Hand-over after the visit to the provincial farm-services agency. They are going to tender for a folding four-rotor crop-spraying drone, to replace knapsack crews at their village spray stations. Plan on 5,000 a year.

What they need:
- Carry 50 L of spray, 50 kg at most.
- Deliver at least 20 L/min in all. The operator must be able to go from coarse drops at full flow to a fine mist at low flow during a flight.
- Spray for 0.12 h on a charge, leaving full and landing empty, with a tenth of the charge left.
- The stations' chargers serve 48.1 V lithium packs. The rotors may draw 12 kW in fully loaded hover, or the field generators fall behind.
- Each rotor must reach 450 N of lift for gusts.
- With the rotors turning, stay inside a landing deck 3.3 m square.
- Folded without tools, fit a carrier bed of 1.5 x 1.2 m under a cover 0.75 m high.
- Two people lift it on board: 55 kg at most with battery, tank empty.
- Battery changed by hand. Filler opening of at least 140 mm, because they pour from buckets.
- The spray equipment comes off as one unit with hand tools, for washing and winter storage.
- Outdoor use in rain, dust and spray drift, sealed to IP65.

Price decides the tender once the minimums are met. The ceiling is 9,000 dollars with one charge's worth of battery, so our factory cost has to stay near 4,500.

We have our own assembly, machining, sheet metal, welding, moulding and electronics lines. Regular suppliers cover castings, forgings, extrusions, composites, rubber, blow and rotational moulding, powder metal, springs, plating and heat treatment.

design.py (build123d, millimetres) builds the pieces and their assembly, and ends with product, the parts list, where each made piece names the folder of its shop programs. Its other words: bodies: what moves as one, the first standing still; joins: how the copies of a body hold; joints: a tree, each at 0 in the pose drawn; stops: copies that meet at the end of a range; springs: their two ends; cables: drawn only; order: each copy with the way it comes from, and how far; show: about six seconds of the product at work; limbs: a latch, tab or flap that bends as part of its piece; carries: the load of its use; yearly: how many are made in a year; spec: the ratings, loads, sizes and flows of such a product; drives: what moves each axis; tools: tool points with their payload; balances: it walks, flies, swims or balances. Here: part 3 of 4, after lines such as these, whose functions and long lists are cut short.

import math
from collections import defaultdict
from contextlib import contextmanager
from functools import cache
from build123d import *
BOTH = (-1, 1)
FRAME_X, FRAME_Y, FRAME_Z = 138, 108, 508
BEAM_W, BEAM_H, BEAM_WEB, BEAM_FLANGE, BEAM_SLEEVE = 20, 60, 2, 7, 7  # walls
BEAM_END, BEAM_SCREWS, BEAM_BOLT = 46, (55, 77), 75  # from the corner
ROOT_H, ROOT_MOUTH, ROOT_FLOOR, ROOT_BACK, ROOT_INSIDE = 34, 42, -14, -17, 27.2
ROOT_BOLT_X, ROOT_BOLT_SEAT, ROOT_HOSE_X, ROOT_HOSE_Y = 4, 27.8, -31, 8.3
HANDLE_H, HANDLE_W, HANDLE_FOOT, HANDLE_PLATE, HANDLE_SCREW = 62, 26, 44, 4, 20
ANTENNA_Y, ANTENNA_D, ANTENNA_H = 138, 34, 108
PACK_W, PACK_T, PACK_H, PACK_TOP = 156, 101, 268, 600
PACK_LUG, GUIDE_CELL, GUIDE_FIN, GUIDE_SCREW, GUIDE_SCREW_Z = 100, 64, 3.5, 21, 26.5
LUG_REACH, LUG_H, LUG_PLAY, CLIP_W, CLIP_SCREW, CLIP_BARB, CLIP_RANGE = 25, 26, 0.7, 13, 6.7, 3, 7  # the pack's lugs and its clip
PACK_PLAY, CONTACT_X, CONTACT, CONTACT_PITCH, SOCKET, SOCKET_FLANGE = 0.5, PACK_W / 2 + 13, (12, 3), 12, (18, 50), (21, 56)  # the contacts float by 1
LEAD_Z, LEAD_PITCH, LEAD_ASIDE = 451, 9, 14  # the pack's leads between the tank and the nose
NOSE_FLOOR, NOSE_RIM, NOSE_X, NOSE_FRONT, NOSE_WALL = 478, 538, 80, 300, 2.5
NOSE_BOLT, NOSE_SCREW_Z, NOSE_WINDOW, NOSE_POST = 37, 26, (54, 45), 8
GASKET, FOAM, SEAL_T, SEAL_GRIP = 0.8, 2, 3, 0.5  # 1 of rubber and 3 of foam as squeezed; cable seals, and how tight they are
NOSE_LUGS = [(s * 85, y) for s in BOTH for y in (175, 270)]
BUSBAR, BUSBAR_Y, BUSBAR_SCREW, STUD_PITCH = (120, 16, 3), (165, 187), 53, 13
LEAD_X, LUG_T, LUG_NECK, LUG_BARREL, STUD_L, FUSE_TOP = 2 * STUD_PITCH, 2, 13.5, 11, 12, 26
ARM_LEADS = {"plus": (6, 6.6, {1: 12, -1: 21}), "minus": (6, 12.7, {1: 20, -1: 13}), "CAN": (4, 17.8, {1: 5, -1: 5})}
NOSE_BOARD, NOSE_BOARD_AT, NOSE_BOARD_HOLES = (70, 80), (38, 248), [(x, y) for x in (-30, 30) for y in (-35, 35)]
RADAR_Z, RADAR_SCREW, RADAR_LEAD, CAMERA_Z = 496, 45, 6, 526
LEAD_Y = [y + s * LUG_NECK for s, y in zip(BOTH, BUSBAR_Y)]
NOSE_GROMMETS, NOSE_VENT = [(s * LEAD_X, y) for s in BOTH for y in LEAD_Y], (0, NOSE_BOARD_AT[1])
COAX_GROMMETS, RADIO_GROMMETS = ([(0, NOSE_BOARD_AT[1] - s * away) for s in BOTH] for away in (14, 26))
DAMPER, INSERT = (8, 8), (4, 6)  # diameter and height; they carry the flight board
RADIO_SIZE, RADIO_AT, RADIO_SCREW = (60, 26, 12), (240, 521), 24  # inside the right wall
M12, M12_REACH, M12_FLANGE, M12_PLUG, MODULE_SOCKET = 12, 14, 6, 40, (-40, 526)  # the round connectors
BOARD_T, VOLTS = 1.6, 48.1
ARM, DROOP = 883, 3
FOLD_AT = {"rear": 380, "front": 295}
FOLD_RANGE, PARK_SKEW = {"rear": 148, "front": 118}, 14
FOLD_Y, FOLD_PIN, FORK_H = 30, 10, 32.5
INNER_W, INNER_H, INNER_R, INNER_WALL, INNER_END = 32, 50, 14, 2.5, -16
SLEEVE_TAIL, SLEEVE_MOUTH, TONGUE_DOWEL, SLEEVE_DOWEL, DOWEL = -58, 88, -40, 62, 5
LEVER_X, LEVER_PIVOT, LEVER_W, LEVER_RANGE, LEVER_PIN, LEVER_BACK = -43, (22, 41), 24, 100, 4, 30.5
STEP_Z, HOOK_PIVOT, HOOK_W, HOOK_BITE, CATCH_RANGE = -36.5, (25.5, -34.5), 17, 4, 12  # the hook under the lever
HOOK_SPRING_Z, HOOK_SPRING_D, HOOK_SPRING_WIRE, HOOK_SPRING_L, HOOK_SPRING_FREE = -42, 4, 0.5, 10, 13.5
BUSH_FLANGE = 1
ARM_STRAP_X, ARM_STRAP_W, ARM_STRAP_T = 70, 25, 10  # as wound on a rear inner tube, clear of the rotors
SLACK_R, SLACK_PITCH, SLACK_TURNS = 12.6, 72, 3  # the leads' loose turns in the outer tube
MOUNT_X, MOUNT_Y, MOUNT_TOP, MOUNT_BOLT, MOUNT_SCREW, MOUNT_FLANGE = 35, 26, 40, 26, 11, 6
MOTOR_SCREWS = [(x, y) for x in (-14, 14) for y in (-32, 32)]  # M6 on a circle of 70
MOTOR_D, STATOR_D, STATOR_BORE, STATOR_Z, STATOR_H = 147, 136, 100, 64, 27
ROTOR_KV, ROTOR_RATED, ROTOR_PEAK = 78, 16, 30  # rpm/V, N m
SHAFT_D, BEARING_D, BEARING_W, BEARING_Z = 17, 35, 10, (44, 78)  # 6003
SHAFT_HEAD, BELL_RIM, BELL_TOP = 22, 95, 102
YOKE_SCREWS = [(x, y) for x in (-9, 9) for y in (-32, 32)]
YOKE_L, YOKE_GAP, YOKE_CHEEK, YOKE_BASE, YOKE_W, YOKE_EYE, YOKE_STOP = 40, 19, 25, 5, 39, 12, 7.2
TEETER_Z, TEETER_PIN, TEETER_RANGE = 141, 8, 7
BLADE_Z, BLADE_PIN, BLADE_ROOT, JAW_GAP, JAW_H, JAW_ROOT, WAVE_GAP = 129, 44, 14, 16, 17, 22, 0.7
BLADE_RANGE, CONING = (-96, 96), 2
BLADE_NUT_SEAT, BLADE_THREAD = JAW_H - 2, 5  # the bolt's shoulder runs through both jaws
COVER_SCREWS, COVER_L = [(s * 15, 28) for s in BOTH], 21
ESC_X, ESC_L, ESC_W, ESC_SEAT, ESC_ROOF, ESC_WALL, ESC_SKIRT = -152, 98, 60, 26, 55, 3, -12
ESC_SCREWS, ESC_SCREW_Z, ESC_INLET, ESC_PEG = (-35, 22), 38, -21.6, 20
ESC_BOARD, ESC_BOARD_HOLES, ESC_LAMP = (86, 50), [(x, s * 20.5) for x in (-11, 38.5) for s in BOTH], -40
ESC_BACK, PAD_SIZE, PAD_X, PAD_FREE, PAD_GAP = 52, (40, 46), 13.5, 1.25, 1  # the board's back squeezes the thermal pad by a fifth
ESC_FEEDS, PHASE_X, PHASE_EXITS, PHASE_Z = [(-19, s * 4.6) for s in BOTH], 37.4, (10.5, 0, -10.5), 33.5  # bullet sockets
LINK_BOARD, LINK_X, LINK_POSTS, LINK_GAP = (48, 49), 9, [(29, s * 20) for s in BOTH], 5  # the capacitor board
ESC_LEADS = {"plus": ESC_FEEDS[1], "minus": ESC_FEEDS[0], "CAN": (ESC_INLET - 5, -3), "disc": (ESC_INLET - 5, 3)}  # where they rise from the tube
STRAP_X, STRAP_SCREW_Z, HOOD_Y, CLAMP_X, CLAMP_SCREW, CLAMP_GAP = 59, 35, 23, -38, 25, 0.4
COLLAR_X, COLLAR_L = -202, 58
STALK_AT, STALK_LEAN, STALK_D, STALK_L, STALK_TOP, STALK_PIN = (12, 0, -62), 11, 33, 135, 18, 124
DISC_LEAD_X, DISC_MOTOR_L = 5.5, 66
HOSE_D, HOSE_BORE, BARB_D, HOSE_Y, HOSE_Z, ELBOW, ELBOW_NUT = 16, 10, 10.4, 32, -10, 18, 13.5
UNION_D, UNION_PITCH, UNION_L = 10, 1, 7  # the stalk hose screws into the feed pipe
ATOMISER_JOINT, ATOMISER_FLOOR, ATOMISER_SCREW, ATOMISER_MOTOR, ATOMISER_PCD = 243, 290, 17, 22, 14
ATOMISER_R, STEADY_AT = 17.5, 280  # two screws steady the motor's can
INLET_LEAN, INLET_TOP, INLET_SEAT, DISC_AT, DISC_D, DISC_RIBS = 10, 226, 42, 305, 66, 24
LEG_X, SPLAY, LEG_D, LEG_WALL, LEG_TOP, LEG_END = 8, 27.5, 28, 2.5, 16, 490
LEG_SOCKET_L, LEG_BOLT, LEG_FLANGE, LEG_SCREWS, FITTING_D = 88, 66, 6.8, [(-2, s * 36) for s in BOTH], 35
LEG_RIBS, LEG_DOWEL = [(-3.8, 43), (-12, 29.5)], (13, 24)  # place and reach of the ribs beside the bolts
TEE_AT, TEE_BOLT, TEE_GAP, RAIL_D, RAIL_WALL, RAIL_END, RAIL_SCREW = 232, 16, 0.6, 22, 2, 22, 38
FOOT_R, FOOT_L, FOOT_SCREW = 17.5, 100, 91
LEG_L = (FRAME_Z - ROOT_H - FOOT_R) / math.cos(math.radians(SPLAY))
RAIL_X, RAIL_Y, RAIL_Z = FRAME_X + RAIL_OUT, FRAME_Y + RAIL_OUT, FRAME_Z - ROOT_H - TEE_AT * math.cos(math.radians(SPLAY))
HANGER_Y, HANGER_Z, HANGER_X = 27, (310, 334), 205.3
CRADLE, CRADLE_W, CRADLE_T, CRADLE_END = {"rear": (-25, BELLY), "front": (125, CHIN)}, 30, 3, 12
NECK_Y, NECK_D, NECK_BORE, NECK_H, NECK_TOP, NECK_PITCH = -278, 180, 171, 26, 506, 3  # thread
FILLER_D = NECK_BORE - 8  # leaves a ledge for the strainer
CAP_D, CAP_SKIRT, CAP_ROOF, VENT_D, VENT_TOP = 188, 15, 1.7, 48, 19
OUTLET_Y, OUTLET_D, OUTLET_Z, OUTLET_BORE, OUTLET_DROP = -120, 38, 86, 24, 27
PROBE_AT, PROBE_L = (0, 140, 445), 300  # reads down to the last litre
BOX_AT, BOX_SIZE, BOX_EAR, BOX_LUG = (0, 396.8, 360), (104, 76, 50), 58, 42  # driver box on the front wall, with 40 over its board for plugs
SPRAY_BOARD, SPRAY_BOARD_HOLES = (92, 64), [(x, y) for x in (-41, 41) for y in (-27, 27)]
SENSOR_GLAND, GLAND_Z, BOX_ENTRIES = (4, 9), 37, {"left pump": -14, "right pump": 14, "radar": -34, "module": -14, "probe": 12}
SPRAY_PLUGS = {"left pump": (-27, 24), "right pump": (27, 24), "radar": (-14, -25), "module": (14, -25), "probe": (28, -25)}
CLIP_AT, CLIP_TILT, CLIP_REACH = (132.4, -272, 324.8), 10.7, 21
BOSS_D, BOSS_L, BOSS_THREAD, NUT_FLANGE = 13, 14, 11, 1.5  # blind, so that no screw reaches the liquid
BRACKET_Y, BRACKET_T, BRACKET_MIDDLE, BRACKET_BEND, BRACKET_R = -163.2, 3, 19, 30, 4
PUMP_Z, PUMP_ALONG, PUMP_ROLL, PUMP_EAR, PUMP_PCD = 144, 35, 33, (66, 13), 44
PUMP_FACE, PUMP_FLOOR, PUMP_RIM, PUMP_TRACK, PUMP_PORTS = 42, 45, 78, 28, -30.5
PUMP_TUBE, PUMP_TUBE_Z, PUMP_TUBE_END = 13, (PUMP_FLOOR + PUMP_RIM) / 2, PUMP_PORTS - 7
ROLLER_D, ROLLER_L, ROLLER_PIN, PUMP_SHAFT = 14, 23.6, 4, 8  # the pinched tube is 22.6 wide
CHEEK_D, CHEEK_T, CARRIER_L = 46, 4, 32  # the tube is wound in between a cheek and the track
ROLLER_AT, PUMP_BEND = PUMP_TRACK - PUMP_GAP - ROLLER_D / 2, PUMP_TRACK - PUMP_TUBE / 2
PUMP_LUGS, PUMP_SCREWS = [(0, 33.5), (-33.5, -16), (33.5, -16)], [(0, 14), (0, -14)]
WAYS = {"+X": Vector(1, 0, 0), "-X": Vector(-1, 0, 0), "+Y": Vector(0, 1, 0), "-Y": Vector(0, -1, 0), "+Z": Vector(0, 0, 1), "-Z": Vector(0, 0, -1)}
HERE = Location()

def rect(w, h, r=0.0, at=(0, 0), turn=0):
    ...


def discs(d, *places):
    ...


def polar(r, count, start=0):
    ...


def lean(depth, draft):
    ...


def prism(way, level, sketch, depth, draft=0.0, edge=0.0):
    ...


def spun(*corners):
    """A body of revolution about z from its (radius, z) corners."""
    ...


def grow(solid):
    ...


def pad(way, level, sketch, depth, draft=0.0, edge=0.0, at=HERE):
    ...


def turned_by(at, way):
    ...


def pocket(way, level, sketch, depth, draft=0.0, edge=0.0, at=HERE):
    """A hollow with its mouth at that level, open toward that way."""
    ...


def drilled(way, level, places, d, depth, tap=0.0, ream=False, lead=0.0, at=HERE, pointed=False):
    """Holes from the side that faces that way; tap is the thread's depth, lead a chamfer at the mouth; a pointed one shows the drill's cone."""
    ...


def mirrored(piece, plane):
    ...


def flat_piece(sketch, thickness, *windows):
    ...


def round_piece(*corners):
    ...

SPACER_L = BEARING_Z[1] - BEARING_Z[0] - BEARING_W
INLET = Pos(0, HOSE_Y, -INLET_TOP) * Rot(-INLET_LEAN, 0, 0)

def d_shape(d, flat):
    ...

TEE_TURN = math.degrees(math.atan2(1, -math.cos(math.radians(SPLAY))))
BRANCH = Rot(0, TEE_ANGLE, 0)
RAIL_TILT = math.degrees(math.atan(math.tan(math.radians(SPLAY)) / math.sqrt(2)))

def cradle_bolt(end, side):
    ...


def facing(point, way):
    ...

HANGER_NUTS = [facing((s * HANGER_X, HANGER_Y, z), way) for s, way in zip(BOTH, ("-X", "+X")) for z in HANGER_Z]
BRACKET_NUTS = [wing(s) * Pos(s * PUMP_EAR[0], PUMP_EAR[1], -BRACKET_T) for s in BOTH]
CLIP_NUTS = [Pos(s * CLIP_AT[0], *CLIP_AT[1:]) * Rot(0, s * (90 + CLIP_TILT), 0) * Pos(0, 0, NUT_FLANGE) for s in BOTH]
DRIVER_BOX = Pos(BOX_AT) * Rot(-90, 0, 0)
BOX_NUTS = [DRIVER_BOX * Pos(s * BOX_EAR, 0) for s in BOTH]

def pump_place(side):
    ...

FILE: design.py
def make_radar():
    with BuildPart() as p:
        pad("+Y", 0, rect(216, 40, 12), 44, 0, 9)
        drilled("-Y", 0, [(s * RADAR_SCREW, 0) for s in BOTH], 4, 8)
        pocket("-Y", 0, discs(12, (0, RADAR_LEAD)), 2)
    return p.part


def make_terrain_radar():
    """Screwed on by its side; its radome lies toward +y, which is downward on the drone."""
    with BuildPart() as p:
        pad("+Z", 0, rect(62, 30, 5), 50, 0, 4)
        pad("+Y", 15, rect(48, 38, 8, (0, 24)), 4, 20, 1.5)
        drilled("-Z", 0, [(-18, 0), (18, 0)], 4, 8)
    return p.part


def make_radio():
    with BuildPart() as p:
        pad("+Z", 0, rect(*RADIO_SIZE[:2], 3), RADIO_SIZE[2], 0, 1)
        drilled("-Z", 0, [(s * RADIO_SCREW, 0) for s in BOTH], 3, 5)
    return p.part


def make_board_damper():
    """Tuned to 150 Hz: above the blades' beat, below the motors' whine."""
    r, high = DAMPER[0] / 2, DAMPER[1]
    return round_piece((0, -5), (1.5, -5), (1.5, 0), (r, 0), (r, high), (1.5, high), (1.5, high - 4.6), (0, high - 4.6))


def make_membrane_vent():
    """A membrane closes its bore to water"""
    return make_grommet(5, SENSOR_GLAND[1])


def make_panel_socket():
    return round_piece((0, -M12_FLANGE), (8.5, -M12_FLANGE, 1), (8.5, 0), (M12 / 2, 0), (M12 / 2, M12_REACH), (0, M12_REACH))


def make_cable_plug():
    return round_piece((0, 0), (M12 / 2, 0), (M12 / 2, -7), (7.5, -7), (7.5, 5), (6.5, 6), (7, 26), (4, M12_PLUG), (0, M12_PLUG))


def make_camera():
    return round_piece((0, -16), (5.9, -16), (5.9, 0), (9, 0), (9, 14, 2), (5, 14), (0, 15.5))


def make_level_probe():
    return round_piece((0, -PROBE_L), (5, -PROBE_L), (5, 0), (15, 0), (15, 8, 2), (0, 8))


def make_strainer():
    """A basket that stands on the tank's ledge, under the cap. Mesh closes its windows"""
    r, hole = NECK_BORE / 2 - 1, FILLER_D / 2 - 1
    with BuildPart() as p:
        grow(spun((0, -80), (62, -80), (hole, -NECK_H), (r, -NECK_H), (r, -2), (r - 1.5, -2), (r - 1.5, 1.5 - NECK_H), (hole - 0.7, 1.5 - NECK_H), (61.3, -79), (0, -79)))
        pocket("-Z", -81, discs(26, (0, 0), *polar(36, 6)), 3)
    return p.part


def make_grommet(bore, hole):
    return round_piece((bore / 2, -4), (0.52 * hole - 0.5, -4), (0.52 * hole, -3), (0.52 * hole, 0), (hole / 2 + 1.5, 0), (hole / 2 + 1.5, 1.5, 0.7), (bore / 2, 1.5))

def make_tank_boss():
    r = BOSS_D / 2
    return round_piece((0, -BOSS_L), (r - 1, -BOSS_L), (r, -7), (r, -NUT_FLANGE), (10, -NUT_FLANGE), (10, 0), (2.5, 0), (2.5, -BOSS_THREAD), (0, -BOSS_THREAD))


def make_hose_clip():
    with BuildPart() as p:
        grow(spun((0, -8), (2.5, -8), (2.5, 0), (8, 0), (4, CLIP_REACH - 9), (0, CLIP_REACH - 9)))
        pad("X", 0, discs(HOSE_D + 5, (0, CLIP_REACH)), 6)
        pocket("+X", 7, discs(HOSE_D, (0, CLIP_REACH)), 14)
    return p.part


def piped(points, radius, d, bore):
    """A hose or fitting along straights and bends; gives its centre line."""
    with BuildLine(mode=Mode.PRIVATE) as line:
        FilletPolyline(*points, radius=radius)
    path = line.wire()
    sweep(Plane(path @ 0, z_dir=path % 0) * (discs(d) - discs(bore)), path)
    return path


def make_elbow(drop=ELBOW, reducing=False):
    """Barbs toward +x and -z; a reducing one grips the arm's thinner tube at +x, under a knurled nut."""
    with BuildPart() as p:
        piped([(ELBOW_NUT if reducing else ELBOW, 0, 0), (0, 0, 0), (0, 0, -drop)], 6.5, BARB_D, 7.4)
        extrude(Plane.XY.offset(-7) * (discs(12) - discs(9)), -max(drop - 18, 1))
        if reducing:
            pad("-X", ELBOW_NUT, discs(14) - discs(10), 6.5)
    return p.part


def make_pump_tube():
    with BuildPart() as p:
        piped([(-PUMP_BEND, PUMP_TUBE_END, 0), (-PUMP_BEND, PUMP_BEND, 0), (PUMP_BEND, PUMP_BEND, 0), (PUMP_BEND, PUMP_TUBE_END, 0)], PUMP_BEND - 0.5, PUMP_TUBE, HOSE_BORE)
    return p.part


def spot(at, x=0.0, y=0.0, z=0.0):
    return (at * Pos(x, y, z)).position


def pump_elbow(side, port):
    """The elbow in one end of a pump's tube; the inlet's is turned toward the sump."""
    return pump_place(side) * Plane((port * PUMP_BEND, PUMP_TUBE_END - 8, PUMP_TUBE_Z), x_dir=(port, 0, 0 if port == side else -3), z_dir=(0, -1, 0)).location


def corner_place(x, y):
    return Pos(x * FRAME_X, y * FRAME_Y, FRAME_Z) * Rot(0, 0, math.degrees(math.atan2(y, x)))


def make_right_suction_hose():
    elbow, z = pump_elbow(1, -1), OUTLET_Z - OUTLET_DROP
    with BuildPart() as p:
        piped([(12, OUTLET_Y, z), (40, OUTLET_Y, z), spot(elbow, 34), spot(elbow, 8)], 22, HOSE_D, HOSE_BORE)
    return p.part


def make_left_suction_hose():
    return mirrored(make_right_suction_hose(), Plane.YZ)


def make_right_delivery_hose():
    elbow, clip, corner = pump_elbow(1, 1), CLIP_NUTS[1], corner_place(1, -1)
    with BuildPart() as p:
        piped([spot(elbow, 8), spot(elbow, 44), (150, -215, 215), spot(clip, 30, 0, CLIP_REACH), spot(clip, -30, 0, CLIP_REACH), (156, -205, 385), (140, -143, 435),
               spot(corner, ROOT_HOSE_X, -ROOT_HOSE_Y, -69), spot(corner, ROOT_HOSE_X, -ROOT_HOSE_Y, -ROOT_H - 2)], 22, HOSE_D, HOSE_BORE)
    return p.part


def make_left_delivery_hose():
    return mirrored(make_right_delivery_hose(), Plane.YZ)


ON_BARB = facing((ELBOW - 5, 0, 0), "+X")
STALK = Pos(STALK_AT) * Rot(0, -STALK_LEAN, 0)
TIP_ELBOW = Pos(MOUNT_X + 9.5, 0, HOSE_Z) * Rot(0, 0, 180)


@cache
def make_left_stalk_hose():
    x = TIP_ELBOW.position.X
    with BuildPart() as p:
        path = piped([(x, 0, HOSE_Z - 8.5), (x, 0, -50), (42, 23, -72), spot(STALK, 0, HOSE_Y, -48), spot(STALK, 0, HOSE_Y, -110), spot(STALK * INLET, z=24), spot(STALK * INLET, z=1)], 16, HOSE_D - 1.6, HOSE_BORE)
        ribs = [Plane(path @ (s / path.length), z_dir=path % (s / path.length)) * prism("Z", 0, discs(HOSE_D + 0.4) - discs(12), 1.1) for s in range(24, int(path.length) - 34, 5)]
        add(ribs)
        add(prism("-Z", HOSE_Z - 8.5, discs(HOSE_D, (x, 0)) - discs(12, (x, 0)), 10))  # cuff
        add(STALK * INLET * spun((3.6, -UNION_L), (UNION_D / 2, -UNION_L), (UNION_D / 2, 0), (10, 0), (10, 9), (8.6, 9), (8.6, 12), (10.6, 12), (10.6, 20), (6, 20), (6, 2), (3.6, 2)))  # swivel union
    return p.part


def make_right_stalk_hose():
    return mirrored(make_left_stalk_hose(), Plane.XZ)


def make_pump_motor():
    with BuildPart() as p:
        grow(spun((0, 0), (25, 0), (25, 3), (18.5, 3), (18.5, 22), (19, 22), (19, PUMP_FACE), (7.9, PUMP_FACE), (7.9, PUMP_FACE + 2), (0, PUMP_FACE + 2)))
        drilled("+Z", PUMP_FACE + 2, [(0, 0)], PUMP_SHAFT + 0.05, 18)
        drilled("+Z", PUMP_FACE, PUMP_SCREWS, 3, 7)
        drilled("+Z", 3, polar(PUMP_PCD / 2, 4), 3.4, 3)
    return p.part


def make_pump_shaft():
    with BuildPart() as p:
        pad("+Z", PUMP_FACE - 15, discs(PUMP_SHAFT), 18)
        pad("+Z", PUMP_FLOOR, d_shape(PUMP_SHAFT, 3), PUMP_RIM + 5 - PUMP_FLOOR)
    return p.part


def make_atomiser_motor():
    with BuildPart() as p:
        pad("+Z", 0, discs(ATOMISER_MOTOR), DISC_MOTOR_L, 0, 1)
        drilled("-Z", 0, [(0, 0)], 4.05, 31)
        drilled("-Z", 0, polar(ATOMISER_PCD / 2, 2), 2.5, 5)
    return p.part


def make_atomiser_shaft():
    with BuildPart() as p:
        pad("+Z", -6, discs(4), 36)
        pad("-Z", -6, d_shape(4, 1.5), DISC_AT - ATOMISER_FLOOR - 6)
        pad("-Z", ATOMISER_FLOOR - DISC_AT, discs(3), 7)
    return p.part


def make_thermal_pad():
    return flat_piece(rect(*PAD_SIZE, 2, (PAD_X, 0)), PAD_FREE)


def make_link_post():
    return round_piece((0, -BOARD_T), (1.5, -BOARD_T), (1.5, 0), (2.5, 0), (2.5, LINK_GAP), (1.5, LINK_GAP), (1.5, LINK_GAP + 2.5), (0, LINK_GAP + 2.5))


# Where each copy sits, what it moves with, and how it goes in

PLACES, BODIES = defaultdict(list), defaultdict(list, frame=[])
JOINS, JOINTS, DRIVES, LIMBS, SPRINGS, STOPS, CABLES, STEPS = [], [], [], [], [], [], [], [[]]
FLIP = Rot(180, 0, 0)


def listed(vector):
    return [round(v, 4) for v in vector]


def fit(piece, at, body="frame", way="+Z", travel=40, joins=(), along=False, laid=None, path=()):
    """Places a copy, which comes from that way of its own; along: in one step with the last."""
    PLACES[piece].append(at)
    name = f"{piece}-{len(PLACES[piece])}"
    BODIES[body].append(name)
    JOINS.extend([name, *join] for join in joins)
    if along:
        STEPS[-1][-1]["put"].append(name)
    elif path:
        STEPS[-1].append({"put": [name], "path": [listed(turned_by(at, move)) for move in path]})
    else:
        STEPS[-1].append({"put": [name], "in_place": laid} if laid else {"put": [name], "from": listed(turned_by(at, way)), "travel": travel})
    return name


@contextmanager
def group(name, way, travel, last=None):
    """What is fitted inside is built aside, and then goes in as one; last: from where a short final move seats it."""
    STEPS.append([])
    yield
    steps = STEPS.pop()
    steps[0] = {key: value for key, value in steps[0].items() if key not in ("from", "travel")}
    move = {"path": [listed(last), listed(way * travel)]} if last else {"from": listed(way), "travel": travel}
    STEPS[-1] += [{"group": name, "steps": steps}, {"put": ["@" + name], **move}]


def screws(piece, at, places, level, body="frame", travel=20):
    for k, place in enumerate(places):
        fit(piece, at * Pos(*place, level), body, travel=travel, along=k > 0)


def bolt(piece, at, grip, body="frame", nut="Lock nut M5"):
    """A bolt whose head bears at that place, and its nut on the far side."""
    name = fit(piece, at, body, travel=grip + 15)
    fit(nut, at * Pos(0, 0, -grip) * FLIP, body, travel=12)
    return name


def beam_bolt(inner, outer_wall, head_inside=True):
    """Through a beam, its sleeve and the wall outside it; inner lies on the beam's inner face."""
    fit("Beam sleeve", inner * Pos(0, 0, BEAM_WEB - BEAM_W), travel=BEAM_W + 2)
    bolt("Frame bolt", inner if head_inside else inner * Pos(0, 0, -BEAM_W - outer_wall) * FLIP, BEAM_W + outer_wall)


def fit_hose(piece, barbs, clamps, at=HERE, body="frame", latched=()):
    hose = fit(piece, at, body, laid="threaded", joins=[(barb, "press") for barb in barbs])
    for place in clamps:  # each rides on the hose until it is crimped
        fit("Hose clamp", place, body, laid="threaded", joins=[(hose, "crimp")])
    for place in latched:  # these ends come off again
        fit("Latching clamp", place, body, laid="threaded", joins=[(hose, "crimp")])


def hinge(name, on, at, way="+Z", **more):
    JOINTS.append({"name": name, "type": "hinge", "on": on, "moves": name, "at": listed(at.position), "axis": listed(turned_by(at, way)), **more})


# Corner: its signs, the side it folds to, its blades, and how they stand (turn, teeter)
CORNERS = {"rear left": (-1, -1, -1, "CW blade", 200, -0.5), "rear right": (1, -1, 1, "CCW blade", 174, -5.2),
           "front left": (-1, 1, 1, "CCW blade", 60, 6.5), "front right": (1, 1, -1, "CW blade", 106, 5.5)}


def arm_places(name):
    """The corner, the arm's root, its fold and its tip."""
    corner = corner_place(*CORNERS[name][:2])
    root = corner * Rot(0, DROOP, 0)
    return corner, root, root * Pos(FOLD_AT[name.split()[0]], 0), root * Pos(ARM, 0)


def parked():
    """All hubs level and across their arms, with both blades folded inboard."""
    pose = {}
    for name, (x, *_, blade, turn, teeter) in CORNERS.items():
        hand = 1 if blade == "CCW blade" else -1
        pose |= {f"{name} teeter": -teeter, f"{name} rotor": 90 - turn - x * PARK_SKEW, f"{name} blade 1": 90 * hand, f"{name} blade 2": -90 * hand}
    return pose


def unlatched(name):
    return {f"{name} catch": CATCH_RANGE, f"{name} latch": LEVER_RANGE}


PACK = Pos(0, 0, PACK_TOP)
PACK_CLIP, PACK_SOCKET = (PACK * Pos(x, 0, -PACK_LUG) for x in (PACK_W / 2 + LUG_REACH, CONTACT_X))


def build_frame():
    """Each side is a beam between two root sockets; the cross beams join the sides."""
    sockets = {}
    fit("Rear beam", Pos(0, BEAM_W / 2 - FRAME_Y, FRAME_Z))
    for x, side in zip(BOTH, ("left", "right")):
        with group(f"{side} side", (x, 0, 0), 60):
            fit("Side beam", Pos(x * (FRAME_X - BEAM_W / 2), 0, FRAME_Z) * Rot(0, 0, 90 * x))
            for y, end in zip(BOTH, ("rear", "front")):
                sockets[f"{end} {side}"] = fit("Root socket", corner_place(x, y), way=(0.7071, 0.7071 * x * y, 0), travel=60)
                beam_bolt(facing((x * (FRAME_X - BEAM_W), y * (FRAME_Y - BEAM_BOLT), FRAME_Z), "+-"[x > 0] + "X"), 4.05, head_inside=False)
            fit(f"{side.title()} battery guide", Pos(x * (FRAME_X - BEAM_W), 0, FRAME_Z), way=(-x, 0, 0))
            for y in BOTH:
                fit("Handle screw, thread lock", facing((x * (FRAME_X - BEAM_W - 3.08), y * GUIDE_SCREW, FRAME_Z + GUIDE_SCREW_Z), "+-"[x > 0] + "X"))
            if x > 0:
                fit("Battery clip", PACK_CLIP, way="-Z", travel=95)
                fit("Tapping screw", PACK_CLIP * Pos(CLIP_SCREW, 0), travel=80)
        if x < 0:
            fit("Front beam", Pos(0, FRAME_Y - BEAM_W / 2, FRAME_Z), way="+X", travel=60)
    seats = [(x * a, y * b) for x in BOTH for y in BOTH for at in BEAM_SCREWS for a, b in ((FRAME_X - at, FRAME_Y - BEAM_W / 2), (FRAME_X - BEAM_W / 2, FRAME_Y - at))]
    for turn in (HERE, FLIP):
        screws("Frame screw, thread lock", Pos(0, 0, FRAME_Z) * turn, seats, ROOT_H)
    for x in BOTH:
        for y in BOTH:
            beam_bolt(facing((x * (FRAME_X - BEAM_BOLT), y * (FRAME_Y - BEAM_W), FRAME_Z), "+-"[y > 0] + "Y"), 4.05)
    return sockets


POST_TOP, STUDS = NOSE_FLOOR + NOSE_WALL + NOSE_POST, [(k * STUD_PITCH, 0) for k in range(-3, 4)]
DISTRIBUTION, FLIGHT = Pos(-NOSE_BOARD_AT[0], NOSE_BOARD_AT[1], POST_TOP), Pos(*NOSE_BOARD_AT, POST_TOP + DAMPER[1])
RADIO = Pos(NOSE_X - NOSE_WALL, RADIO_AT[0], NOSE_RIM) * Rot(0, 0, -90) * Rot(89.5, 0, 0) * Pos(0, RADIO_AT[1] - NOSE_RIM)
NOSE_SOCKET = Pos(MODULE_SOCKET[0], NOSE_FRONT - NOSE_WALL, NOSE_RIM) * Rot(-90.5, 0, 0) * Pos(0, NOSE_RIM - MODULE_SOCKET[1])


def box_entry(lead, inset=0.0):
    """On the driver box's wall, with z outward."""
    side = math.copysign(1, SPRAY_PLUGS[lead][1])
    return DRIVER_BOX * facing((BOX_ENTRIES[lead], side * (BOX_SIZE[1] / 2 - inset), GLAND_Z), "-+"[side > 0] + "Y")


BOX_SOCKETS = {lead: box_entry(lead, NOSE_WALL + 0.22) for lead in ("left pump", "right pump", "module")}


def panel_socket(at):
    """Goes in from inside with its pigtail; that place lies on the wall's inner face."""
    fit("Panel socket", at, way="-Z", travel=M12_REACH + 1)
    fit("Panel nut", at * Pos(0, 0, NOSE_WALL), travel=M12_REACH)


def cable_plug(at):
    fit("Cable plug", at * Pos(0, 0, M12_REACH), travel=12)


def busbar_place(pole):
    return Pos(0, BUSBAR_Y[pole > 0], POST_TOP) * Rot(0, 0, 90 - 90 * pole)


def build_nose():
    front = NOSE_FRONT - lean(NOSE_RIM - RADAR_Z, 0.5)
    tray = fit("Nose tray", HERE, way="+Y", travel=120)
    for s in BOTH:
        beam_bolt(facing((s * NOSE_BOLT, FRAME_Y - BEAM_W, FRAME_Z), "-Y"), NOSE_WALL + 0.3)
        fit("Handle screw, thread lock", facing((s * NOSE_BOLT, FRAME_Y + NOSE_WALL + 0.06, FRAME_Z + NOSE_SCREW_Z), "+Y"), travel=15)
    fit("Sensor grommet", facing((0, front - NOSE_WALL, RADAR_Z + RADAR_LEAD), "-Y"), travel=10, joins=[(tray, "press")])
    fit("Obstacle radar", Pos(0, front + 0.17, RADAR_Z), way="+Y")
    screws("Bracket screw, thread lock", Pos(0, front - NOSE_WALL - 0.03, RADAR_Z) * Rot(90, 0, 0), [(s * RADAR_SCREW, 0) for s in BOTH], 0)
    for place in NOSE_GROMMETS:
        fit("Grommet", Pos(*place, NOSE_FLOOR + NOSE_WALL), travel=70, joins=[(tray, "press")])
    fit("Membrane vent", Pos(*NOSE_VENT, NOSE_FLOOR + NOSE_WALL), travel=70, joins=[(tray, "press")])  # the barometer's static port
    for place in COAX_GROMMETS + RADIO_GROMMETS:
        fit("Coax grommet", Pos(*place, NOSE_FLOOR + NOSE_WALL), travel=70, joins=[(tray, "press")])
    fit("Harness seal", Pos(0, FRAME_Y + NOSE_WALL + SEAL_T + 0.24, FRAME_Z) * Rot(90.5, 0, 0), joins=[(tray, "glue")], path=[(0, 0, -20), (0, 70, 0)])
    for pole in BOTH:
        at = busbar_place(pole)
        with group(f"busbar {'+-'[pole > 0]}", (0, 0, 1), 70):
            bar = fit("Busbar", at)
            for k, place in enumerate(STUDS):
                fit("Busbar stud", at * Pos(*place), way="-Z", joins=[(bar, "press")], along=k > 0)
        screws("Tapping screw", at, [(s * BUSBAR_SCREW, 0) for s in BOTH], BUSBAR[2], travel=70)
    fit("Distribution board", DISTRIBUTION, travel=70)
    screws("Tapping screw", DISTRIBUTION, NOSE_BOARD_HOLES, BOARD_T, travel=70)
    for k, place in enumerate(NOSE_BOARD_HOLES):
        fit("Threaded insert", FLIGHT * Pos(*place, -DAMPER[1] - INSERT[1]), travel=70, joins=[(tray, "press")], along=k > 0)
    screws("Board damper", FLIGHT, NOSE_BOARD_HOLES, -DAMPER[1], travel=70)
    fit("Flight board", FLIGHT, travel=70)
    screws("Board screw, thread lock", FLIGHT, NOSE_BOARD_HOLES, BOARD_T, travel=70)
    fit("Radio", RADIO, way="+Y")
    screws("Board screw, thread lock", RADIO * FLIP, [(s * RADIO_SCREW, 0) for s in BOTH], NOSE_WALL)
    fit("Pilot camera", facing((0, NOSE_FRONT, CAMERA_Z), "+Y"), joins=[(tray, "glue")])
    panel_socket(NOSE_SOCKET)
    return tray


def close_nose(tray):
    """Once the arms hang and their leads are drawn in, the lugs are crimped on and bolted down."""
    for pole, arm_lug, feed_lug in zip(BOTH, ("Flat arm lug", "Upright arm lug"), ("Fused lug", "Feed lug")):
        at = busbar_place(pole)
        for piece, place in zip((arm_lug, "Battery lug", arm_lug, feed_lug, arm_lug, "Battery lug", arm_lug), STUDS):
            hanging = piece == "Battery lug"
            fit(piece, at * Pos(*place, BUSBAR[2] + LUG_T * hanging) * Rot(0, 180 * hanging, 0), way="+-"[hanging] + "Z", travel=70)
        screws("Lock nut M5", at, STUDS, BUSBAR[2] + LUG_T, travel=70)
    fit("Nose gasket", Pos(0, 0, NOSE_RIM), joins=[(tray, "glue")])  # the foam gaskets are self-adhesive
    fit("Nose cover", Pos(0, 0, NOSE_RIM + FOAM))
    screws("Tapping screw", HERE, NOSE_LUGS, NOSE_RIM + FOAM + 3)


def build_handles():
    for s in BOTH:
        at = Pos(s * FRAME_X, 0, FRAME_Z + ROOT_H)
        handle = fit("Handle", at)
        screws("Handle screw, thread lock", at, [(x * HANDLE_SCREW, y * FRAME_Y) for x in BOTH for y in BOTH], HANDLE_PLATE)
        fit("Satellite antenna", at * Pos(0, ANTENNA_Y, HANDLE_PLATE + 14), joins=[(handle, "glue")])
        fit("Antenna post", at * Pos(0, ANTENNA_Y, HANDLE_PLATE), travel=120, joins=[(handle, "glue")])


def build_motor(name, tip):
    arm, rotor = f"{name} arm", f"{name} rotor"
    spin = tip * Rot(0, 0, CORNERS[name][4])
    with group(f"{name} motor", turned_by(tip, "+Z"), 40):
        base = fit("Motor base", tip, arm)
        stator = fit("Stator", tip * Pos(0, 0, STATOR_Z), arm, joins=[(base, "glue")])
        for z in reversed(BEARING_Z):
            fit("Motor bearing outer ring", tip * Pos(0, 0, z), arm, "-Z", 60, joins=[(base, "press")] * (z == BEARING_Z[1]))  # the lower one slides
            fit("Motor bearing inner ring", tip * Pos(0, 0, z), rotor, along=True)
            if z == BEARING_Z[1]:
                fit("Outer spacer", tip * Pos(0, 0, z - SPACER_L), arm, "-Z", 50)
                fit("Inner spacer", tip * Pos(0, 0, z - SPACER_L), rotor, "-Z", 50)
        with group(f"{name} bell", turned_by(tip, "+Z"), 70):
            bell = fit("Motor bell", spin, rotor)
            fit("Motor shaft", spin, rotor, travel=70, joins=[(bell, "press")])
            magnets = fit("Magnet ring", spin * Pos(0, 0, STATOR_Z), rotor, "-Z", 60, joins=[(bell, "glue")])
        fit("Retainer washer", spin * Pos(0, 0, BEARING_Z[0]) * FLIP, rotor)
        fit("Retainer screw, thread lock", spin * Pos(0, 0, BEARING_Z[0] - 4) * FLIP, rotor)
        fit("Wave spring", tip * Pos(0, 0, MOUNT_TOP + 2), arm, "-Z")
    screws("Motor screw, thread lock", tip * FLIP, MOTOR_SCREWS, MOUNT_FLANGE - MOUNT_TOP, arm)
    hinge(rotor, arm, tip * Pos(0, 0, STATOR_Z))
    DRIVES.append({"joint": rotor, "by": [stator, magnets], "rated": ROTOR_RATED, "peak": ROTOR_PEAK, "speed": 16800})  # lifts 222 N at 2000 rpm and 11.4 N m, 450 N at 2800 and 24


def build_propeller(name):
    tip, (blade, turn, teeter) = arm_places(name)[3], CORNERS[name][3:]
    rotor, hub = f"{name} rotor", f"{name} teeter"
    spin = tip * Rot(0, 0, turn)
    clamp = spin * Pos(0, 0, TEETER_Z) * Rot(0, -teeter, 0) * Pos(0, 0, BLADE_Z - TEETER_Z)
    fit("Hub yoke", spin * Pos(0, 0, BELL_TOP), rotor)
    screws("Yoke screw, thread lock", spin, YOKE_SCREWS, BELL_TOP + YOKE_BASE, rotor)
    hinge(hub, rotor, spin * Pos(0, 0, TEETER_Z), "-Y", range=[-TEETER_RANGE - teeter, TEETER_RANGE - teeter], holds_by="load")
    with group(f"{name} propeller", turned_by(tip, "+Z"), 60):
        jaws = fit("Blade clamp", clamp, hub)
        for s, way in zip(BOTH, ("-Y", "+Y")):
            fit("Teeter bush", clamp * facing((0, s * (YOKE_GAP - BUSH_FLANGE - 0.1), TEETER_Z - BLADE_Z), way), hub, joins=[(jaws, "press")])
        for k in (1, 2):
            body, pivot = f"{name} blade {k}", clamp * Rot(0, 0, 180 * (k - 1)) * Pos(BLADE_PIN, 0)
            with group(body, turned_by(pivot, "+X"), 50):
                root = fit(blade, pivot, body)
                upper, _ = (fit("Pivot bush", pivot * side * Pos(0, 0, BLADE_ROOT / 2), body, joins=[(root, "press")]) for side in (HERE, FLIP))
            washer = fit("Blade wave spring", pivot * Pos(0, 0, JAW_GAP / 2), hub, "+X", 40)
            fit("Blade bolt, thread lock", pivot * Pos(0, 0, JAW_H), hub)
            fit("Blade nut, thread lock", pivot * Pos(0, 0, -BLADE_NUT_SEAT) * FLIP, hub, travel=12)
            hinge(body, hub, pivot, "+Z" if blade == "CCW blade" else "-Z", range=list(BLADE_RANGE), holds_by=[washer, upper])
    bolt("Teeter pin", spin * facing((0, YOKE_CHEEK, TEETER_Z), "+Y"), 2 * YOKE_CHEEK, rotor, "Lock nut M6")


def build_saddle(name, tip, tube):
    arm, at = f"{name} arm", tip * Pos(ESC_X, 0)
    saddle = fit("Controller saddle", at, arm)
    fit("Controller clamp", at * Pos(CLAMP_X, 0), arm, "-Z", joins=[(tube, "clamp")])
    screws("Tapping screw", at * FLIP, [(CLAMP_X, s * CLAMP_SCREW) for s in BOTH], 3.5 + CLAMP_GAP - ESC_SKIRT, arm)
    fit("Controller strap", at * Pos(STRAP_X, 0), arm, "-Z", 70)
    fit("Controller gasket", at * Pos(0, 0, ESC_SEAT), arm, joins=[(saddle, "glue")])
    fit(f"{name.split()[0].title()} inlet seal", at * Pos(0, 0, ESC_SEAT - SEAL_T), arm, joins=[(saddle, "press")])
    for s, way in zip(BOTH, ("-Y", "+Y")):
        fit("Tapping screw", at * facing((STRAP_X, s * (HOOD_Y + 4), STRAP_SCREW_Z), way), arm)


def close_controller(name, tip):
    """Once the arm hangs and its leads are drawn in, they plug into the controller."""
    arm, at = f"{name} arm", tip * Pos(ESC_X, 0)
    back = at * Pos(0, 0, ESC_BACK) * FLIP
    with group(f"{name} controller", turned_by(at, "+Z"), 40):
        case = fit("Controller case", at, arm)
        fit("Status lens", at * Pos(ESC_LAMP - 1, 0, ESC_ROOF + ESC_WALL), arm, joins=[(case, "glue")])
        fit("Phase seal", at * Pos(ESC_L / 2 - SEAL_T - 0.2, 0, PHASE_Z) * Plane.YZ.location, arm, "-Y", 20, joins=[(case, "glue")])
        fit("Thermal pad", at * Pos(0, 0, ESC_BACK + PAD_GAP - PAD_FREE), arm, "-Z", joins=[(case, "glue")])
        with group(f"{name} boards", turned_by(back, "+Z"), 40):
            bridge = fit("Controller board", back, arm)
            links = [fit("Link post", back * Pos(*place, BOARD_T), arm, joins=[(bridge, "solder")], along=k > 0) for k, place in enumerate(LINK_POSTS)]
            screws("Board spacer", back, ESC_BOARD_HOLES[:2], BOARD_T, arm)
            fit("Capacitor board", back * Pos(LINK_X, 0, BOARD_T + LINK_GAP), arm, joins=[(link, "solder") for link in links])
        screws("Stack screw, thread lock", back, ESC_BOARD_HOLES[:2], 2 * BOARD_T + LINK_GAP, arm, 40)
        screws("Board screw, thread lock", back, ESC_BOARD_HOLES[2:], BOARD_T, arm, 40)
    for s, way in zip(BOTH, ("-Y", "+Y")):
        for x in ESC_SCREWS:
            fit("Tapping screw", at * facing((x, s * (ESC_W / 2 - 0.2), ESC_SCREW_Z), way), arm)


def build_atomiser(name, tip, fold_side):
    arm, disc = f"{name} arm", f"{name.split()[1]} disc"
    at = tip * STALK * Rot(0, 0, 90 + 90 * fold_side)
    with group(f"{name} stalk", turned_by(at, "-Z"), 40):
        body = fit("Atomiser body", at, arm)
        fit("Feed pipe", at * INLET, arm, joins=[(body, "glue")])
        case = fit("Atomiser motor", at * Pos(0, 0, -ATOMISER_FLOOR), arm, travel=70)
        shaft = fit("Atomiser shaft", at * Pos(0, 0, -ATOMISER_FLOOR), disc, along=True)
        screws("Atomiser screw, thread lock", at * FLIP, polar(ATOMISER_PCD / 2, 2), ATOMISER_FLOOR + 3, arm)
        for s, way in zip(BOTH, ("-X", "+X")):
            fit("Short tapping screw", at * facing((s * ATOMISER_R, 0, -STEADY_AT), way), arm)
        fit("Atomiser disc", at * Pos(0, 0, -DISC_AT), disc, "-Z", joins=[(shaft, "press")])
        fit("Lock nut M3", at * Pos(0, 0, -DISC_AT - 2) * FLIP, disc)
        fit("Atomiser gasket", at * Pos(0, 0, -ATOMISER_JOINT - GASKET), arm)
        housing = fit("Atomiser housing", at, arm)
        fit("Atomiser seal", tip * STALK * Pos(0, 0, 10 - STALK_PIN), arm, joins=[(housing, "press")])
        for s in BOTH:
            fit("Tapping screw", at * Pos(s * ATOMISER_SCREW, 0, 3 - ATOMISER_JOINT), arm, path=[(0, 0, 15), (s * 15, 0, 0)])
        stalk = fit("Stalk", at, arm)
        fit("Stalk pin", at * facing((0, -16, -STALK_PIN), "+Y"), arm, "-Z", joins=[(stalk, "press"), (housing, "press")])
        fit("Stalk sleeve", at * facing((0, -STALK_D / 2, 0), "+Y"), arm, "-Z")
    bolt("Stalk bolt", at * facing((0, STALK_D / 2 + 4.25, 0), "+Y"), STALK_D + 8.5, arm)
    hinge(disc, arm, at * Pos(0, 0, -ATOMISER_FLOOR))
    DRIVES.append({"joint": disc, "by": [case, shaft], "rated": 0.065, "peak": 0.15, "speed": 96000})  # 0.063 throws 11 L/min coarsely at 3000 rpm, or 2 L/min as mist at 16000
    elbow = fit("Reducing elbow", tip * TIP_ELBOW, arm, "-X")
    fit_hose(f"{name.split()[1].title()} stalk hose", [elbow], [tip * TIP_ELBOW * Pos(0, 0, 4 - ELBOW) * Rot(0, 0, 90)], tip, arm)


def build_arm(name, socket):
    corner, root, fold, tip = arm_places(name)
    end, side, arm, lever, catch = name.split()[0].title(), CORNERS[name][2], f"{name} arm", f"{name} latch", f"{name} catch"
    pin, latch = fold * Pos(0, side * FOLD_Y), fold * Pos(LEVER_X, 0) * Rot(0, 0, 90 - 90 * side)
    with group(f"{name} inner arm", turned_by(root, "+X"), 70):
        tube = fit(f"{end} inner tube", root, joins=[(socket, "glue")])  # bonded and bolted
        if end == "Rear":
            fit("Arm strap", root * Pos(ARM_STRAP_X, 0) * Plane.YZ.location, travel=300, joins=[(tube, "press")])  # wound tight
        tongue = fit("Hinge tongue", fold * Rot(90 - 90 * side, 0, 0), way="+X", travel=60, joins=[(tube, "glue")])
        fit("Tongue pin", fold * facing((TONGUE_DOWEL, -side * INNER_W / 2, 0), "-+"[side > 0] + "Y"), way="-Z", joins=[(tongue, "press")])
        for turn in (HERE, FLIP):
            fit("Fold bush", pin * turn * Pos(0, 0, INNER_H / 2 - BUSH_FLANGE), joins=[(tongue, "press")])
    fit("Root bolt, thread lock", corner * Pos(ROOT_BOLT_X, 0, ROOT_BOLT_SEAT), travel=70)
    behind = name.replace("front", "rear")
    first = {} if end == "Rear" else {**unlatched(behind), f"{behind} arm": FOLD_RANGE["rear"]}
    hinge(arm, "frame", pin, (0, 0, side), range=[0, FOLD_RANGE[end.lower()]], after={**parked(), **unlatched(name), **first})
    fold_joint = JOINTS[-1]
    with group(f"{name} outer arm", turned_by(fold, (0, -side, 0)), 90):
        tube = fit(f"{end} outer tube", tip, arm)
        sleeve = fit(f"{'Right' if side > 0 else 'Left'} hinge sleeve", fold, arm, "-X", 80, joins=[(tube, "glue")])
        fit("Sleeve pin", fold * facing((SLEEVE_DOWEL, -22.5, 0), "+Y"), arm, travel=60, joins=[(sleeve, "press")])
        fit("Arm collar", tip * facing((COLLAR_X, 0, 0), "-X"), arm, "-Z", 310, joins=[(tube, "press")])
        fit("Motor mount", tip, arm, "+X", 80)
        for s in BOTH:
            bolt("Mount bolt", tip * facing((s * MOUNT_BOLT, -side * MOUNT_Y, 0), "+-"[side > 0] + "Y"), 2 * MOUNT_Y, arm)
        build_motor(name, tip)
        build_saddle(name, tip, tube)
        fit("Stalk bracket" if end == "Rear" else "Arm foot", tip, arm, "-Z", 50)
        for s, way in zip(BOTH, ("-Y", "+Y")):
            for x in BOTH:
                fit("Bracket screw, thread lock", tip * facing((x * MOUNT_SCREW, s * (MOUNT_Y + 2.93), 0), way), arm, along=x > 0)
        if end == "Rear":
            build_atomiser(name, tip, side)
        fit("End cover", tip * Pos(MOUNT_X, 0), arm, "+X")
        screws("Cover screw, nylon patch", tip * Plane.YZ.location, COVER_SCREWS, MOUNT_X + 2.5, arm, 30)
    bolt("Fold pin", pin * Pos(0, 0, FORK_H), 2 * FORK_H, arm, "Lock nut M8")
    with group(lever, turned_by(latch, "+Y"), 50):
        grip = fit("Latch lever", latch, lever)
        fit("Latch pad", latch * Pos(0, INNER_W / 2 - 0.6, 5) * Rot(-90, 0, 0), lever, "-Z", joins=[(grip, "glue")])
    fit("Lever pin", latch * facing((-LEVER_W / 2, *LEVER_PIVOT), "+X"), arm, "-+"[side < 0] + "Z", 30, joins=[(sleeve, "press")])
    seat = latch * facing((0, LEVER_BACK, HOOK_SPRING_Z), "-Y")
    with group(catch, turned_by(latch, "-Z"), 40, last=turned_by(latch, (0, -1.1, 0))):
        hook = fit("Latch hook", latch * Plane.YZ.offset(-HOOK_W / 2).location, catch)
        spring = fit("Hook spring", seat, lever, "-Z", 15)
    fit("Lever pin", latch * facing((-LEVER_W / 2, *HOOK_PIVOT), "+X"), lever, "-+"[side < 0] + "Z", 30, joins=[(grip, "press")])
    hinge(lever, arm, latch * Pos(0, *LEVER_PIVOT), "+X", range=[0, LEVER_RANGE], after={catch: CATCH_RANGE}, holds_by=[hook, sleeve])
    fold_joint["holds_by"] = [f"Latch pad-{len(PLACES['Latch pad'])}", f"{end} inner tube-{len(PLACES[f'{end} inner tube'])}"]  # open; folded, the arm is free
    hinge(catch, lever, latch * Pos(0, *HOOK_PIVOT), "+X", range=[0, CATCH_RANGE])
    SPRINGS.append({"copy": spring, "from": [lever, listed(seat.position)], "to": [catch, listed(spot(seat, z=HOOK_SPRING_L))]})
    STOPS.extend({"joint": catch, "at": angle, "between": [hook, grip]} for angle in (0, CATCH_RANGE))
    close_controller(name, tip)

def build_pump(side):
    at, body = pump_place(side), f"{'right' if side > 0 else 'left'} pump"
    case = fit("Pump motor", at)
    shaft = fit("Pump shaft", at * Rot(0, 0, 90), body, along=True)
    screws("Board screw, thread lock", at, polar(PUMP_PCD / 2, 4), 3, travel=60)
    fit("Pump housing", at)
    screws("Pump face screw", at, PUMP_SCREWS, PUMP_FLOOR - 0.1, travel=40)
    middle = at * Pos(0, 0, PUMP_TUBE_Z) * Rot(0, 0, 90)
    with group(f"{body} rollers", turned_by(at, "+Z"), 40):
        cheek = fit("Roller carrier", middle * Pos(0, 0, -CARRIER_L / 2), body, joins=[(shaft, "press")])
        pins = [fit("Roller pin", middle * Pos(*place, -CARRIER_L / 2), body, joins=[(cheek, "press")]) for place in polar(ROLLER_AT, 3)]
        for place in polar(ROLLER_AT, 3):
            fit("Pump roller", middle * Pos(*place, -ROLLER_L / 2), body)  # each also spins on its pin
        fit("Roller carrier", middle * FLIP * Pos(0, 0, -CARRIER_L / 2), body, "-Z", joins=[(pin, "press") for pin in pins])
    tube = fit("Pump tube", at * Pos(0, 0, PUMP_TUBE_Z), laid="threaded")
    elbows = [fit("Hose elbow", pump_elbow(side, port * side), travel=15, joins=[(tube, "press")]) for port in BOTH]
    for port in BOTH:  # each seals the tube on its barb, and bears on the housing against the rollers' drag
        fit("Tube clamp", at * Plane((port * PUMP_BEND, PUMP_TUBE_END + 3.6, PUMP_TUBE_Z), x_dir=(0, 0, 1), z_dir=(0, 1, 0)).location, laid="threaded", joins=[(tube, "crimp")])
    with group(f"{body} cover", turned_by(at, "+Z"), 20):
        cover = fit("Pump cover", at * Pos(0, 0, PUMP_RIM))
        fit("Pump bearing outer ring", at * Pos(0, 0, PUMP_RIM), way="-Z", joins=[(cover, "press")])
        fit("Pump bearing inner ring", at * Pos(0, 0, PUMP_RIM), body, along=True)  # slips off the shaft with the cover
    screws("Tapping screw", at, PUMP_LUGS, PUMP_RIM + 3)
    hinge(body, "frame", at * Pos(0, 0, PUMP_FACE))
    DRIVES.append({"joint": body, "by": [case, shaft], "rated": 0.6, "peak": 1.5, "speed": 7500})
    return elbows


def build_legs(x):
    """Two legs and the rail between them, with the tank's hanger."""
    with group(f"{'right' if x > 0 else 'left'} legs", (x, 0, 0), 120):
        rail = Pos(x * RAIL_X, 0, RAIL_Z) * Rot(0, 0, 90 - 90 * x)
        hanger = rail * Pos(0, x * HANGER_Y)
        fit("Right rail" if x > 0 else "Left rail", rail * Rot(0, -RAIL_TILT, 0))
        fit("Tank hanger", hanger, way=(0, x, 0), travel=170)
        fit("Large tapping screw", hanger * Rot(0, -RAIL_TILT, 0) * facing((RAIL_D / 2 + 3.7, 0, 0), "+X"))
        for y in BOTH:
            leg = corner_place(x, y) * Pos(LEG_X, 0, -ROOT_H) * Rot(0, -SPLAY, 0)
            tee = leg * Pos(0, 0, -TEE_AT) * Rot(0, 0, -x * y * TEE_TURN)
            fit("Right tee half", tee, way="+Y")
            tube = fit("Right leg" if x * y < 0 else "Left leg", leg, way=turned_by(leg.inverse() * tee, "-Y"))
            fit("Left tee half", tee, way="-Y")
            outer = "+Y" if turned_by(tee, "+Y").X * x > 0 else "-Y"
            bolt("Leg bolt", tee * facing(WAYS[outer] * FITTING_D / 2 + Vector(0, 0, TEE_BOLT), outer), FITTING_D)
            bolt("Rail bolt", tee * BRANCH * facing(WAYS[outer] * (RAIL_D / 2 + 3.5) + Vector(0, 0, RAIL_SCREW), outer), RAIL_D + 7)
            socket = fit("Leg socket", leg, travel=90)
            fit("Leg dowel", corner_place(x, y) * Pos(*LEG_DOWEL, -ROOT_H - LEG_FLANGE), travel=15, joins=[(socket, "press")])
            for place in LEG_SCREWS:
                fit("Press nut", corner_place(x, y) * Pos(*place, -ROOT_H - LEG_FLANGE) * FLIP, joins=[(socket, "press")])
            bolt("Leg bolt", leg * facing((FITTING_D / 2 + 0.3, 0, -LEG_BOLT), "+X"), FITTING_D + 0.6)
            fit("Foot", leg * Pos(0, 0, -LEG_L) * Rot(0, 0, -90), way="-Z", travel=90, joins=[(tube, "press")])
            fit("Large tapping screw", leg * facing((16.4, 0, FOOT_SCREW - LEG_L), "+X"))


def build_module():
    """The tank with its fittings, pumps, driver and legs; gives the tank and the pumps' outlets."""
    tank = fit("Tank", HERE)
    for nut in HANGER_NUTS + BRACKET_NUTS + CLIP_NUTS + BOX_NUTS:
        fit("Tank boss", nut, travel=18, joins=[(tank, "weld")])  # spin welded
    tee = fit("Outlet tee", Pos(0, OUTLET_Y, OUTLET_Z), way="-Z", joins=[(tank, "weld")])  # spin welded
    fit("Filler neck", Pos(0, NECK_Y, NECK_TOP), joins=[(tank, "weld")])
    grommet = fit("Tank grommet", Pos(PROBE_AT), joins=[(tank, "press")])
    fit("Level probe", Pos(PROBE_AT) * Pos(0, 0, 1.5), travel=200, joins=[(grommet, "press")])
    with group("pumps", (0, -0.8, -0.6), 80):
        fit("Pump bracket", HERE)
        elbows = [build_pump(s) for s in BOTH]
    for nut in BRACKET_NUTS:
        fit("Tank screw, thread lock", nut * Pos(0, 0, BRACKET_T), travel=14)
    for s, side, (inlet, _) in zip(BOTH, ("Left", "Right"), elbows):
        fit_hose(f"{side} suction hose", (tee, inlet), [facing((s * 16.5, OUTLET_Y, OUTLET_Z - OUTLET_DROP), "+X") * Rot(0, 0, 90), pump_elbow(s, -s) * ON_BARB])
    for nut in CLIP_NUTS:
        fit("Hose clip", nut)
    box = fit("Driver box", DRIVER_BOX)
    screws("Tank screw, thread lock", DRIVER_BOX, [(s * BOX_EAR, 0) for s in BOTH], 3)
    fit("Spray board", DRIVER_BOX * Pos(0, 0, 2.5 + NOSE_POST))
    screws("Tapping screw", DRIVER_BOX, SPRAY_BOARD_HOLES, 2.5 + NOSE_POST + BOARD_T, travel=40)
    for lead in ("radar", "probe"):
        fit("Sensor grommet", box_entry(lead, 0.3), travel=10, joins=[(box, "press")])
    for socket in BOX_SOCKETS.values():
        panel_socket(socket)
    fit("Driver gasket", DRIVER_BOX * Pos(0, 0, BOX_SIZE[2]), joins=[(box, "glue")])
    lid = DRIVER_BOX * Pos(0, 0, BOX_SIZE[2] + FOAM)
    with group("driver lid", (0, 1, 0), 30):
        fit("Driver lid", lid)
        fit("Terrain radar", lid * Pos(0, 0, 3))
        screws("Bracket screw, thread lock", lid * FLIP, [(-18, 0), (18, 0)], 0)
    screws("Tapping screw", lid, [(0, s * BOX_LUG) for s in BOTH], 3)
    for x in BOTH:
        build_legs(x)
    for nut in HANGER_NUTS:
        fit("Tank screw, thread lock", nut * Pos(0, 0, 4.4))
    for end in CRADLE:
        fit(f"{end.title()} cradle strap", HERE, way="-Z", travel=100)
        for s in BOTH:
            fit("Rail bolt", cradle_bolt(end, s) * Pos(0, 0, CRADLE_T))
            fit("Lock nut M5", cradle_bolt(end, s) * Pos(0, 0, -RAIL_D) * FLIP, path=[(0, 0, 10.2), (0, 25 * s, 0)])
    return tank, [outlet for _, outlet in elbows]


def build_drone():
    sockets = build_frame()
    risers = [fit("Bulkhead elbow", corner_place(x, -1) * Pos(ROOT_HOSE_X, -x * ROOT_HOSE_Y, HOSE_Z), joins=[(sockets[name], "press")], path=[(0, 0, 21.1), (-70, 0, 0), (0, 0, 60)]) for x, name in zip(BOTH, CORNERS)]
    fit("Battery socket", PACK_SOCKET, travel=95, joins=[("Right battery guide-1", "glue")])
    tray = build_nose()
    for name in CORNERS:
        build_arm(name, sockets[name])
    close_nose(tray)
    build_handles()
    with group("spray module", (0, 0, -1), 120):
        tank, outlets = build_module()
    for x, y, *_ in CORNERS.values():
        screws("Module bolt, thread lock", corner_place(x, y), LEG_SCREWS, -ROOT_INSIDE, travel=200)
    for socket in (NOSE_SOCKET, *BOX_SOCKETS.values()):
        cable_plug(socket)
    for s, side, outlet, riser in zip(BOTH, ("Left", "Right"), outlets, risers):
        fit_hose(f"{side} delivery hose", (outlet, riser), [pump_elbow(s, s) * ON_BARB], latched=[corner_place(s, -1) * Pos(ROOT_HOSE_X, -s * ROOT_HOSE_Y, -ROOT_H - 8) * Rot(0, 0, 180)])
    neck = Pos(0, NECK_Y, NECK_TOP)
    fit("Filler strainer", neck, travel=100, joins=[(tank, "rests")])
    with group("cap", (0, 0, 1), 40):
        cap = fit("Filler cap", neck, "cap")
        fit("Cap gasket", neck * Pos(0, 0, -0.3), "cap", "-Z", joins=[(cap, "press")])
        with group("vent", (0, 0, 1), 20):
            plug = fit("Vent plug", neck * Pos(0, 0, VENT_TOP), "cap", joins=[(cap, "press")])
            fit("Vent valve", neck * Pos(0, 0, VENT_TOP), "cap", "-Z", 20, joins=[(plug, "press")])
    JOINTS.append({"name": "cap", "type": "screw", "on": "frame", "moves": "cap", "at": listed(neck.position), "axis": [0, 0, 1], "pitch": NECK_PITCH, "range": [0, 360 * CAP_SKIRT / NECK_PITCH], "comes_out": True})
    for name in CORNERS:
        build_propeller(name)
    fit("Battery pack", PACK, "battery", travel=320)
    fit("Battery handle", PACK, "battery", along=True)
    JOINTS.append({"name": "battery", "type": "slide", "on": "frame", "moves": "battery", "at": listed(PACK.position), "axis": [0, 0, 1], "range": [0, 320], "comes_out": True,
                   "after": {"battery clip": CLIP_RANGE}, "holds_by": "hand"})  # lifted out once its clip is bent aside
    LIMBS.append({"name": "battery clip", "of": "Battery clip-1", "box": [[-3, -CLIP_W, -2.5], [4, CLIP_W, 65]], "at": listed(spot(PACK_CLIP, 1.8, 0, -2.5)), "axis": [0, 1, 0], "range": [0, CLIP_RANGE]})


build_drone()


def cable(d, finish, *stops):
    """stops: (body, place, point, heading), the last two in that place's coordinates."""
    CABLES.append({"d": d, "finish": finish, "through": [[body, listed(spot(at, *point)), listed(turned_by(at, way).normalized())] for body, at, point, way in stops]})


def along_arm(name, across, high, outer):
    """From the root socket, beside its bolt and clear of the pins, through the fold; three loose turns then hold 105, of which folding takes up to 77."""
    _, root, fold, _ = arm_places(name)
    arm, start = f"{name} arm", math.degrees(math.atan2(outer[1], outer[0]))
    slack = [(arm, fold * Rot(start + 90 * k, 0, 0), (80 + k * SLACK_PITCH / 4, SLACK_R, 0), (SLACK_PITCH, 0, math.tau * SLACK_R)) for k in range(4 * SLACK_TURNS + 1)]
    return [("frame", root, (2, across, high), "+X"), ("frame", fold, (-70, *outer), "+X"), ("frame", fold, (-14, *outer), "+X"), (arm, fold, (40, *outer), "+X"), *slack]


def arm_feed(name, lead, finish, source, outer):
    """From the nose through its seal, the hollow beams and the arm to the controller's board."""
    (x, y), (d, high, ways), pad_at = CORNERS[name][:2], ARM_LEADS[lead], ESC_LEADS[lead]
    arm, esc, beam_y, beam_x = f"{name} arm", arm_places(name)[3] * Pos(ESC_X, 0), FRAME_Y - BEAM_W / 2, FRAME_X - BEAM_W / 2
    z = FRAME_Z + y * high
    stops = [*[("frame", HERE, point, way) for point, way in source], *[("frame", HERE, (x * ways[y], FRAME_Y + inside, z), "-Y") for inside in (6, 2)],
             ("frame", HERE, (x * (ways[y] + 16), beam_y - 4, z), (x, 0, 0)), ("frame", HERE, (x * (FRAME_X - BEAM_END), beam_y, z), (x, 0, 0))]
    if y < 0:
        stops += [("frame", HERE, (x * beam_x, FRAME_Y - BEAM_END, z), "-Y"), ("frame", HERE, (x * beam_x, 30, z), "-Y"),
                  ("frame", HERE, (x * beam_x, -30, FRAME_Z + high), "-Y"), ("frame", HERE, (x * beam_x, BEAM_END - FRAME_Y, FRAME_Z + high), "-Y")]
    cable(d, finish, *stops, *along_arm(name, 6.5 * x, high, outer), (arm, esc, (pad_at[0] - 20, pad_at[1], -2), "+X"),
          (arm, esc, (*pad_at, 18), "+Z"), (arm, esc, (*pad_at, ESC_BACK - BOARD_T), "+Z"))


def battery_lead(side, pole, finish):
    """From the socket, under the frame, to a busbar's stud. The left pair lies on the right one, and then passes between its grommets."""
    x, y, crosses = CONTACT_X + pole * LEAD_PITCH / 2, LEAD_Y[pole > 0], side < 0
    lane, high = y - pole * LEAD_ASIDE * crosses, LEAD_PITCH * crosses
    stops = [((x, SOCKET[1] / 2, PACK_TOP - PACK_LUG - 25 + high), (0, 1, -0.4)), ((x, 84, LEAD_Z + 3 + high), (0, 1, -0.15)),
             ((x, lane - 34, LEAD_Z + high), "+Y"), ((LEAD_X + 27, lane, LEAD_Z + high), "-X")]
    if crosses:
        stops.append(((0, y - 10 * pole, LEAD_Z), (-LEAD_X, 10 * pole, 0)))
    stops += [((side * LEAD_X, y, z), "+Z") for z in (NOSE_FLOOR, POST_TOP + BUSBAR[2] + LUG_T - LUG_BARREL)]
    cable(8, finish, *[("frame", HERE, point, way) for point, way in stops])


def in_box(lead):
    """From a plug of the spray board, in a loop under the lid, to the wall."""
    (x, y), entry = SPRAY_PLUGS[lead], BOX_ENTRIES[lead]
    side = math.copysign(1, y)
    return [("frame", DRIVER_BOX, (x, y, 14), "+Z"), ("frame", DRIVER_BOX, (x, side * 12, GLAND_Z), (0, -side, 0)), ("frame", DRIVER_BOX, ((x + entry) / 2, 0, GLAND_Z + 3 * side), (entry - x, 0, 0))]


def at_plug(socket, way):
    return "frame", socket, (0, 0, M12_REACH + M12_PLUG), way
